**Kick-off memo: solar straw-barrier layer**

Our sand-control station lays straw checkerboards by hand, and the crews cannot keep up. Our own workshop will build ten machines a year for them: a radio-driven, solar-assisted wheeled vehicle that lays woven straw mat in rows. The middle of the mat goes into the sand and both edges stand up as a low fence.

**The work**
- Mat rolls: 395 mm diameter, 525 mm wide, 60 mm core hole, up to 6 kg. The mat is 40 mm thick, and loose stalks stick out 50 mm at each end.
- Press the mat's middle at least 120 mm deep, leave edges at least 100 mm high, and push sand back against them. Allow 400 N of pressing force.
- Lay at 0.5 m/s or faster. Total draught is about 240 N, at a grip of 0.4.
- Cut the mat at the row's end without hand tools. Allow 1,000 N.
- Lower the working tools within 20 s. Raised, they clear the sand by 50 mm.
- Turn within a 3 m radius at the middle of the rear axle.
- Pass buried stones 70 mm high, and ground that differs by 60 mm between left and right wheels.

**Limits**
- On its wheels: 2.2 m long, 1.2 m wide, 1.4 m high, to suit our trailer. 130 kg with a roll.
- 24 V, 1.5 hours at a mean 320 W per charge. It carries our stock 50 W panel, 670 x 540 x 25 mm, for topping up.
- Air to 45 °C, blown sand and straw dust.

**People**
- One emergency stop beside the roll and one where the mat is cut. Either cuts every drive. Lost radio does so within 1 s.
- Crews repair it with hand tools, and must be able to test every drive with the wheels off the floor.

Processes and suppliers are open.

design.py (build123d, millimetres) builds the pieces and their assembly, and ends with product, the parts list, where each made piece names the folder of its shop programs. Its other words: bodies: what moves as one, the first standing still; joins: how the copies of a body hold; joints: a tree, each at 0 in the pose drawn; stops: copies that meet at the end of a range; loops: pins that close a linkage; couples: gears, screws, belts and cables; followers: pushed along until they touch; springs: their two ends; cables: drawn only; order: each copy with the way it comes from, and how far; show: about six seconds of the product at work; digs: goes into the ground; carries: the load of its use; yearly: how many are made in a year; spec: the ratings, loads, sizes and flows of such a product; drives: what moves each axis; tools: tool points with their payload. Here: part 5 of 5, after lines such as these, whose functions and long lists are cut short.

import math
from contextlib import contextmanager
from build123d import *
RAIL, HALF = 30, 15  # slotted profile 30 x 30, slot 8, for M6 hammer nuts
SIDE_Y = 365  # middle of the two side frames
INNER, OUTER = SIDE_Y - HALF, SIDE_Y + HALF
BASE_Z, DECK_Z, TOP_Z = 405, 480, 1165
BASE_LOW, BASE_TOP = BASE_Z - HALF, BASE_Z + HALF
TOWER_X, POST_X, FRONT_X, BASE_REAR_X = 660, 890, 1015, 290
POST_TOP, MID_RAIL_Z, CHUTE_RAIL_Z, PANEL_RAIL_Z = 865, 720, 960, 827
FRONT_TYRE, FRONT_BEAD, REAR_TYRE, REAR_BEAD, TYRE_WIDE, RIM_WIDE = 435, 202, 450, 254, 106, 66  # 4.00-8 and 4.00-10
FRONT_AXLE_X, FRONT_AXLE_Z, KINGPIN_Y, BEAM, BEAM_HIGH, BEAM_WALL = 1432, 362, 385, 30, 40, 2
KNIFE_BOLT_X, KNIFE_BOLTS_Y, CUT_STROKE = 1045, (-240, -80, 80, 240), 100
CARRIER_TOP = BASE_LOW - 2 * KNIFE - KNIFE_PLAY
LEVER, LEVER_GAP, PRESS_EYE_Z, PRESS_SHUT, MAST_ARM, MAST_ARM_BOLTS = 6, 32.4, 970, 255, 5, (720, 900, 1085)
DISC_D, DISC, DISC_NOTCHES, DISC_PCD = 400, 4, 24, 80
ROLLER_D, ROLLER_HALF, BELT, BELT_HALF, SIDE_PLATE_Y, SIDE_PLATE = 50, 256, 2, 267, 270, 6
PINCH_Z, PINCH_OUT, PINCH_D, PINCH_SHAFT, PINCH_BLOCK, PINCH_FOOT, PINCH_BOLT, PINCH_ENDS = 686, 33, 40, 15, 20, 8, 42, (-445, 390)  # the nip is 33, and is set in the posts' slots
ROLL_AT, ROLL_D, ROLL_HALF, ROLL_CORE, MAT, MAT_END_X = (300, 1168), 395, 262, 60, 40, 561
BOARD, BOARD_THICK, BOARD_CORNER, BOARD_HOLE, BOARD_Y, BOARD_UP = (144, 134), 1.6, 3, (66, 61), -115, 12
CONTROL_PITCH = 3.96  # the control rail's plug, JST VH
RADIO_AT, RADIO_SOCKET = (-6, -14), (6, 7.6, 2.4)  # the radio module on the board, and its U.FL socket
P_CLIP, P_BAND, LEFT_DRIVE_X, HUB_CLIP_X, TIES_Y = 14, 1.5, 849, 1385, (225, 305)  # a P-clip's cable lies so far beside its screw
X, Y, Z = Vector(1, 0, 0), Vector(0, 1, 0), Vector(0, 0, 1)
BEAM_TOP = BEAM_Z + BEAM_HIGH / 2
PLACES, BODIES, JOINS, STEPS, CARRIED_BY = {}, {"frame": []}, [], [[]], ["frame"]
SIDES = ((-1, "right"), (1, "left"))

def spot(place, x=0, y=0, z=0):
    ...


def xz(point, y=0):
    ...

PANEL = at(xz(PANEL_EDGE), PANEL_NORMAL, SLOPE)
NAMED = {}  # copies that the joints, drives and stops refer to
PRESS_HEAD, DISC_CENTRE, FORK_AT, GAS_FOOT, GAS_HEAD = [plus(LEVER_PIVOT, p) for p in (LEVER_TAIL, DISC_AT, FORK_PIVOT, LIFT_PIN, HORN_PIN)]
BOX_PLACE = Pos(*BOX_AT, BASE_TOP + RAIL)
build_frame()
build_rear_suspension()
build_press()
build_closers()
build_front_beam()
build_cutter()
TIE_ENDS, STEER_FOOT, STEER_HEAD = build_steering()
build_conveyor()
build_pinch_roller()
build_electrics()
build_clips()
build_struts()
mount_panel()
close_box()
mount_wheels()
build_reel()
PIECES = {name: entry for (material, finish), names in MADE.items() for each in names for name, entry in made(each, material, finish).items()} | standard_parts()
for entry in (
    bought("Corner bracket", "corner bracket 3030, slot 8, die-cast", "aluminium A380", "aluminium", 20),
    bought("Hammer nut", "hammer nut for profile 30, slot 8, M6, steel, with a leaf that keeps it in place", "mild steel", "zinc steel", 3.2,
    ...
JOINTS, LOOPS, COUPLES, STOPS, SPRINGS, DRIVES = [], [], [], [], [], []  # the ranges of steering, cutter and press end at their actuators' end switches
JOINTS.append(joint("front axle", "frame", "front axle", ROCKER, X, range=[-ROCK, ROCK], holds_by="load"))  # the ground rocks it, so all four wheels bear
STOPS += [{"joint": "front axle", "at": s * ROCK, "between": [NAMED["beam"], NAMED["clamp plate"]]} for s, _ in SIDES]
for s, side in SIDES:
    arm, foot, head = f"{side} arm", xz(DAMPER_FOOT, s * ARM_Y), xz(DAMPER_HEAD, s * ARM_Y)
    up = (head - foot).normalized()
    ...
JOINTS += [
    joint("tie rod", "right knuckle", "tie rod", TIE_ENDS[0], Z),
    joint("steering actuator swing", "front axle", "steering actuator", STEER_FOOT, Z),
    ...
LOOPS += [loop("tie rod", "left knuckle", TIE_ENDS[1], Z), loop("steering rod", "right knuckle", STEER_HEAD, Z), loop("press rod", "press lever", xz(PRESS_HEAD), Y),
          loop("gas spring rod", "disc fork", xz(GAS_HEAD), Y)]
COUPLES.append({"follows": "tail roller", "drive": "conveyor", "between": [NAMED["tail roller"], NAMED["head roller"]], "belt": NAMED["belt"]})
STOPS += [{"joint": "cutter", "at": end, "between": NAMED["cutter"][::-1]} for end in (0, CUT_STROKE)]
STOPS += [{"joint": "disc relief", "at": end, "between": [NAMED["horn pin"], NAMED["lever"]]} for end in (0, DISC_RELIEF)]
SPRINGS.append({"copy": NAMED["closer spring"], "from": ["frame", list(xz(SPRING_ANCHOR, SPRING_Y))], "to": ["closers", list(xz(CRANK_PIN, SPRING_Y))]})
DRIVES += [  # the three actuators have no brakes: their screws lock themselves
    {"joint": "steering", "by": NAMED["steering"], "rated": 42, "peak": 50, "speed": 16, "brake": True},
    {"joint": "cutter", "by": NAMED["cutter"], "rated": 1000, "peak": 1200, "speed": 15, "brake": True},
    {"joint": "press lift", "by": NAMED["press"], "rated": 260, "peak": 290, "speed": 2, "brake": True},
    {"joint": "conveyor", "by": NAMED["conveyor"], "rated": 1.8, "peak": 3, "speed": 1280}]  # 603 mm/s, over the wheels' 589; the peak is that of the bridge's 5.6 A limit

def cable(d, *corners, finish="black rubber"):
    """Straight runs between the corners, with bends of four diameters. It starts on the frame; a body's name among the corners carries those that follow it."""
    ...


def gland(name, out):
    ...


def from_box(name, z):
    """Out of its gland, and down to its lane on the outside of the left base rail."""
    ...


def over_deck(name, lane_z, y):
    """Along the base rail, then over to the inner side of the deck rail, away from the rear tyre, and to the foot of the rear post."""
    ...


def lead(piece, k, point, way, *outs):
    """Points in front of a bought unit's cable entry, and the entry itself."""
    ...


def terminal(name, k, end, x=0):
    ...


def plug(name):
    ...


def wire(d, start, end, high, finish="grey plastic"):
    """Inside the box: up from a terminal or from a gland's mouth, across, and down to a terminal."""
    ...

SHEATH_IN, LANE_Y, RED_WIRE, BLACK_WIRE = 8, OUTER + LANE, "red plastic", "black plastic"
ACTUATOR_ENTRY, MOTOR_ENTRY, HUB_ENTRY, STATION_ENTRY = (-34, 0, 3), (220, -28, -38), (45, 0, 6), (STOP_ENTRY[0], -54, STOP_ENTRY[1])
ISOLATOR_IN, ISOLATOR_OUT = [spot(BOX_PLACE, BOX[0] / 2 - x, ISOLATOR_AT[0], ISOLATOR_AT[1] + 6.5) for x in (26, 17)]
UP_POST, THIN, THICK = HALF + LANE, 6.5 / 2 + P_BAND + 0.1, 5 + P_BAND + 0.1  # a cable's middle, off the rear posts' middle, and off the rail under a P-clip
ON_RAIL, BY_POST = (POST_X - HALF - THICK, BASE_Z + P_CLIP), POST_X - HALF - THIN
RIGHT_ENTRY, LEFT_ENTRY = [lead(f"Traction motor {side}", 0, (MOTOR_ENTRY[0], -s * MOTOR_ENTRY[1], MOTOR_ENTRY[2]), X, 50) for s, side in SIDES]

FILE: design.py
CABLES = [
    cable(10, *from_box("right drive", BASE_TOP + 9), (935, LANE_Y, BASE_TOP + 9), (LEFT_DRIVE_X + 10.5, LANE_Y + 38, BASE_TOP + 12), (LEFT_DRIVE_X + 10.5, 300, BASE_TOP + 12),
          xz(ON_RAIL, 250), xz(ON_RAIL, -140), (ON_RAIL[0] - 8, RIGHT_ENTRY[0].Y, BASE_Z), (TOWER_X, RIGHT_ENTRY[0].Y, BASE_LOW - 8), "right arm", *RIGHT_ENTRY),
    cable(10, *from_box("left drive", BASE_TOP + 20), (935, LANE_Y, BASE_TOP + 20), (LEFT_DRIVE_X, LANE_Y + 52, BASE_TOP + THICK), (LEFT_DRIVE_X, 285, BASE_TOP + THICK),
          (LEFT_DRIVE_X - 2, LEFT_ENTRY[0].Y, BASE_Z), (TOWER_X, LEFT_ENTRY[0].Y, BASE_LOW - 8), "left arm", *LEFT_ENTRY),
    cable(5, *over_deck("stop", 409, 347), (UP_POST, 347, 890), (UP_POST, 410, 890), *lead("Stop station", 0, STATION_ENTRY, -Y, 66)),
    cable(6, *over_deck("press", 403, 340.5), (UP_POST, 340.5, 885), (-HALF - THIN, 300, 905), (-HALF - THIN, 270, CHUTE_RAIL_Z - P_CLIP), (-HALF - THIN, 100, CHUTE_RAIL_Z - P_CLIP),
          (-150, 90, PRESS_EYE_Z + 60), "press actuator", *lead("Press actuator housing", 0, ACTUATOR_ENTRY, -Z, 60)),
    *[cable(6.5, *over_deck(f"battery {pole}", z, y), (UP_POST, y, top), (UP_POST, 70, top), *lead("Battery plug", 0, (0, a, 32), Z, 56), finish=finish)
      for pole, z, y, top, a, finish in (("minus", 396.5, 333.5, 712, 6, "black rubber"), ("plus", 389.5, 326.5, 705, -6, "red rubber"))],
    cable(6.5, *from_box("front stop", 0)[:2], (BY_POST, LANE_Y, 500), (BY_POST, SIDE_Y - P_CLIP, 560), (BY_POST, SIDE_Y - P_CLIP, PANEL_RAIL_Z - P_CLIP), (BY_POST, 190, PANEL_RAIL_Z - P_CLIP),
          *lead("Stop station", 1, STATION_ENTRY, -Y, 40)),
    cable(4.5, *from_box("sensor", 421), (TOWER_X - 38, LANE_Y, 421), (TOWER_X - 38, LANE_Y, 760), (TOWER_X - 16, INNER - 20, 760), *lead("Mat sensor", 0, (0, 0, 45), Z, 22)),
    cable(6, *from_box("conveyor", 415), (TOWER_X - 50, LANE_Y, 415), (TOWER_X - 50, LANE_Y, 720), (TOWER_X - 205, LANE_Y, 835), *lead("Conveyor motor", 0, (-150, -25, 25), -X, 40)),
    cable(6, gland("panel", -SHEATH_IN), gland("panel", 48), gland("panel", 48) + Vector(-30, 0, 90), spot(PANEL, 280, 200, -40), spot(PANEL, 230, 200, -14), spot(PANEL, 200, 200, -14)),
    cable(6, gland("cutter", -SHEATH_IN), gland("cutter", 60), (1372, 100, 450), (1372, 100, CARRIER_TOP + 10), *lead("Cutter actuator housing", 0, ACTUATOR_ENTRY, -Z, 25)),
    cable(6, gland("steering", -SHEATH_IN), (1326, 0, gland("steering", 0).Z), (1326, -80, gland("steering", 0).Z), "steering actuator", *lead("Short actuator housing", 0, ACTUATOR_ENTRY, -Z, 26)),
]
for k, (s, side) in enumerate(SIDES):
    start, clip_z, beam_z = gland(f"{side} hub", -SHEATH_IN), BASE_TOP + RAIL + THIN, BEAM_TOP + 6.5 / 2
    CABLES.append(cable(6.5, start, (1335, start.Y, start.Z), (HUB_CLIP_X, s * 8, clip_z), (HUB_CLIP_X, s * 100, clip_z), "front axle", (FRONT_AXLE_X, s * 170, clip_z),
                        (FRONT_AXLE_X, s * (TIES_Y[0] - 20), beam_z), (FRONT_AXLE_X, s * (TIES_Y[1] + 20), beam_z), (FRONT_AXLE_X, s * (KINGPIN_Y - 25), clip_z + 5),
                        f"{side} knuckle", *lead("Hub motor stator", k, HUB_ENTRY, X, 53)))
BUS, FUSED = [[terminal("Fuse block", 0, end, x) for x in (-45, -27, -9, 9, 27, 45)] for end in (1, -1)]  # the negative bus; the feed and the five fused ways
RADIO = spot(BOX_PLACE, RADIO_AT[0] + RADIO_SOCKET[0], BOARD_Y + RADIO_AT[1] + RADIO_SOCKET[1], BOARD_UP + BOARD_THICK + RADIO_SOCKET[2])
CABLES += [
    wire(5, "battery plus", terminal("Fuse holder", 0, 1), 50, RED_WIRE),
    wire(5, "battery minus", BUS[5], 50, BLACK_WIRE),
    wire(5, terminal("Fuse holder", 0, -1), terminal("Contactor", 0, 1, 12), 62, RED_WIRE),
    wire(5, terminal("Contactor", 0, 1, 0), FUSED[5], 62, RED_WIRE),
    wire(2, terminal("Fuse holder", 0, -1, 8), ISOLATOR_IN, 68, RED_WIRE),
    wire(2, ISOLATOR_OUT, plug("control") + X * CONTROL_PITCH / 2, 72, RED_WIRE),
    wire(2, BUS[0], plug("control") - X * CONTROL_PITCH / 2, 69, BLACK_WIRE),
    wire(2.5, "panel", terminal("Solar charger", 0, 1, 6), 54, RED_WIRE),
    wire(2.5, "panel", terminal("Solar charger", 0, 1, -6), 57, BLACK_WIRE),
    wire(2.5, terminal("Solar charger", 0, -1, 6), terminal("Fuse holder", 0, -1, -8), 50, RED_WIRE),
    wire(2.5, terminal("Solar charger", 0, -1, -6), BUS[0], 46, BLACK_WIRE),
    wire(3, FUSED[0], plug("supply") + X * 2.5, 56, RED_WIRE),
    wire(3, BUS[0], plug("supply") - X * 2.5, 52, BLACK_WIRE),
    wire(2, terminal("Contactor", 0, -1, -5), plug("coil") - Y * 1.25, 60, RED_WIRE),
    wire(2, terminal("Contactor", 0, -1, -11), plug("coil") + Y * 1.25, 63, BLACK_WIRE),
    cable(1.2, *lead("Aerial", 0, (0, 0, -9), -Z, 10)[::-1], (RADIO.X, RADIO.Y, RADIO.Z + 20), RADIO, finish="grey plastic"),
]
for k, (_, side) in enumerate(SIDES):
    CABLES += [wire(3.5, FUSED[1 + k], terminal("Traction driver", k, 1, 16), 58, RED_WIRE),
               wire(3.5, BUS[1 + k], terminal("Traction driver", k, 1, 6), 62, BLACK_WIRE),
               wire(3.5, f"{side} drive", terminal("Traction driver", k, 1, -6), 66, RED_WIRE),
               wire(3.5, f"{side} drive", terminal("Traction driver", k, 1, -16), 66, BLACK_WIRE),
               wire(2.5, f"{side} hub", FUSED[3 + k], 71, RED_WIRE),
               wire(2.5, f"{side} hub", BUS[3 + k], 74, BLACK_WIRE),
               wire(2.5, f"{side} drive", plug(f"{side} drive"), 71),
               wire(2, terminal("Traction driver", k, -1), plug(f"{side} driver"), 44 + 3 * k)]
CABLES += [wire(2.5, name, plug(name), 50) for name in ("sensor", "conveyor", "stop", "front stop", "press", "cutter", "steering", "right hub", "left hub")]


def rolling(mm):
    """Every wheel and roller, after so much mat has been laid."""
    wheels = {f"{side} {kind}": tyre for _, side in SIDES for kind, tyre in (("drive wheel", REAR_TYRE), ("front wheel", FRONT_TYRE))}
    sizes = wheels | {"conveyor": ROLLER_D + 2 * BELT, "pinch roller": PINCH_D, "reel": ROLL_D, "press disc": DISC_D}
    return {name: round(math.degrees(2 * mm / d)) for name, d in sizes.items()}

product = {
    "name": "Straw checkerboard layer",
    "yearly": 10,
    "pieces": PIECES,
    "bodies": BODIES,
    "joins": JOINS,
    "joints": JOINTS,
    "loops": LOOPS,
    "couples": COUPLES,
    "stops": STOPS,
    "springs": SPRINGS,
    "followers": [{"joint": "closers", "between": [NAMED["tongue"], NAMED["lift sleeve"]], "toward": 1}],
    "drives": DRIVES,
    "tools": [{"on": NAMED["disc"], "at": list(xz(DISC_CENTRE) - Z * (DISC_D / 2)), "payload_kg": 41},  # no weight, but the 400 N that it presses down with
              {"on": NAMED["spindle"], "at": list(xz(ROLL_AT)), "payload_kg": 6}],
    "carries": [{"on": [NAMED["spindle"]], "newtons": 60}],
    "cables": CABLES,
    "order": STEPS[0],
    "digs": [NAMED["disc"]],
    "show": [
        {"move": {"press lift": 30}, "seconds": 1.2},
        {"move": rolling(1000), "seconds": 2.2, "steady": True},
        {"move": {"cutter": CUT_STROKE}, "seconds": 0.6},
        {"move": {"cutter": 0, "press lift": 0}, "seconds": 1},
        {"move": {"steering": 26, "front axle": 3, "right suspension": 3}, "seconds": 0.7},
        {"move": {"steering": -26, "front axle": -3, "right suspension": 0, "left suspension": 3}, "seconds": 0.9},
        {"move": {"steering": 0, "front axle": 0, "left suspension": 0}, "seconds": 0.6}],
    "spec": {"grams": 110000, "size": [1925, 1070, 1380], "volts": 24, "watts": 320, "run_hours": 1.5,
             "loads": [{"on": NAMED["disc"], "newtons": 400, "way": [0, 0, 1]}, {"on": NAMED["knife"], "newtons": 1000, "way": [1, 0, 0]},
                       *[{"on": NAMED[side, end][1], "newtons": 300, "way": [0, 0, 1]} for _, side in SIDES for end in ("Front", "Rear")],
                       *[{"joint": f"{side} drive wheel", "newton_metres": 50} for _, side in SIDES], *[{"joint": f"{side} front wheel", "newton_metres": 30} for _, side in SIDES]]},
}
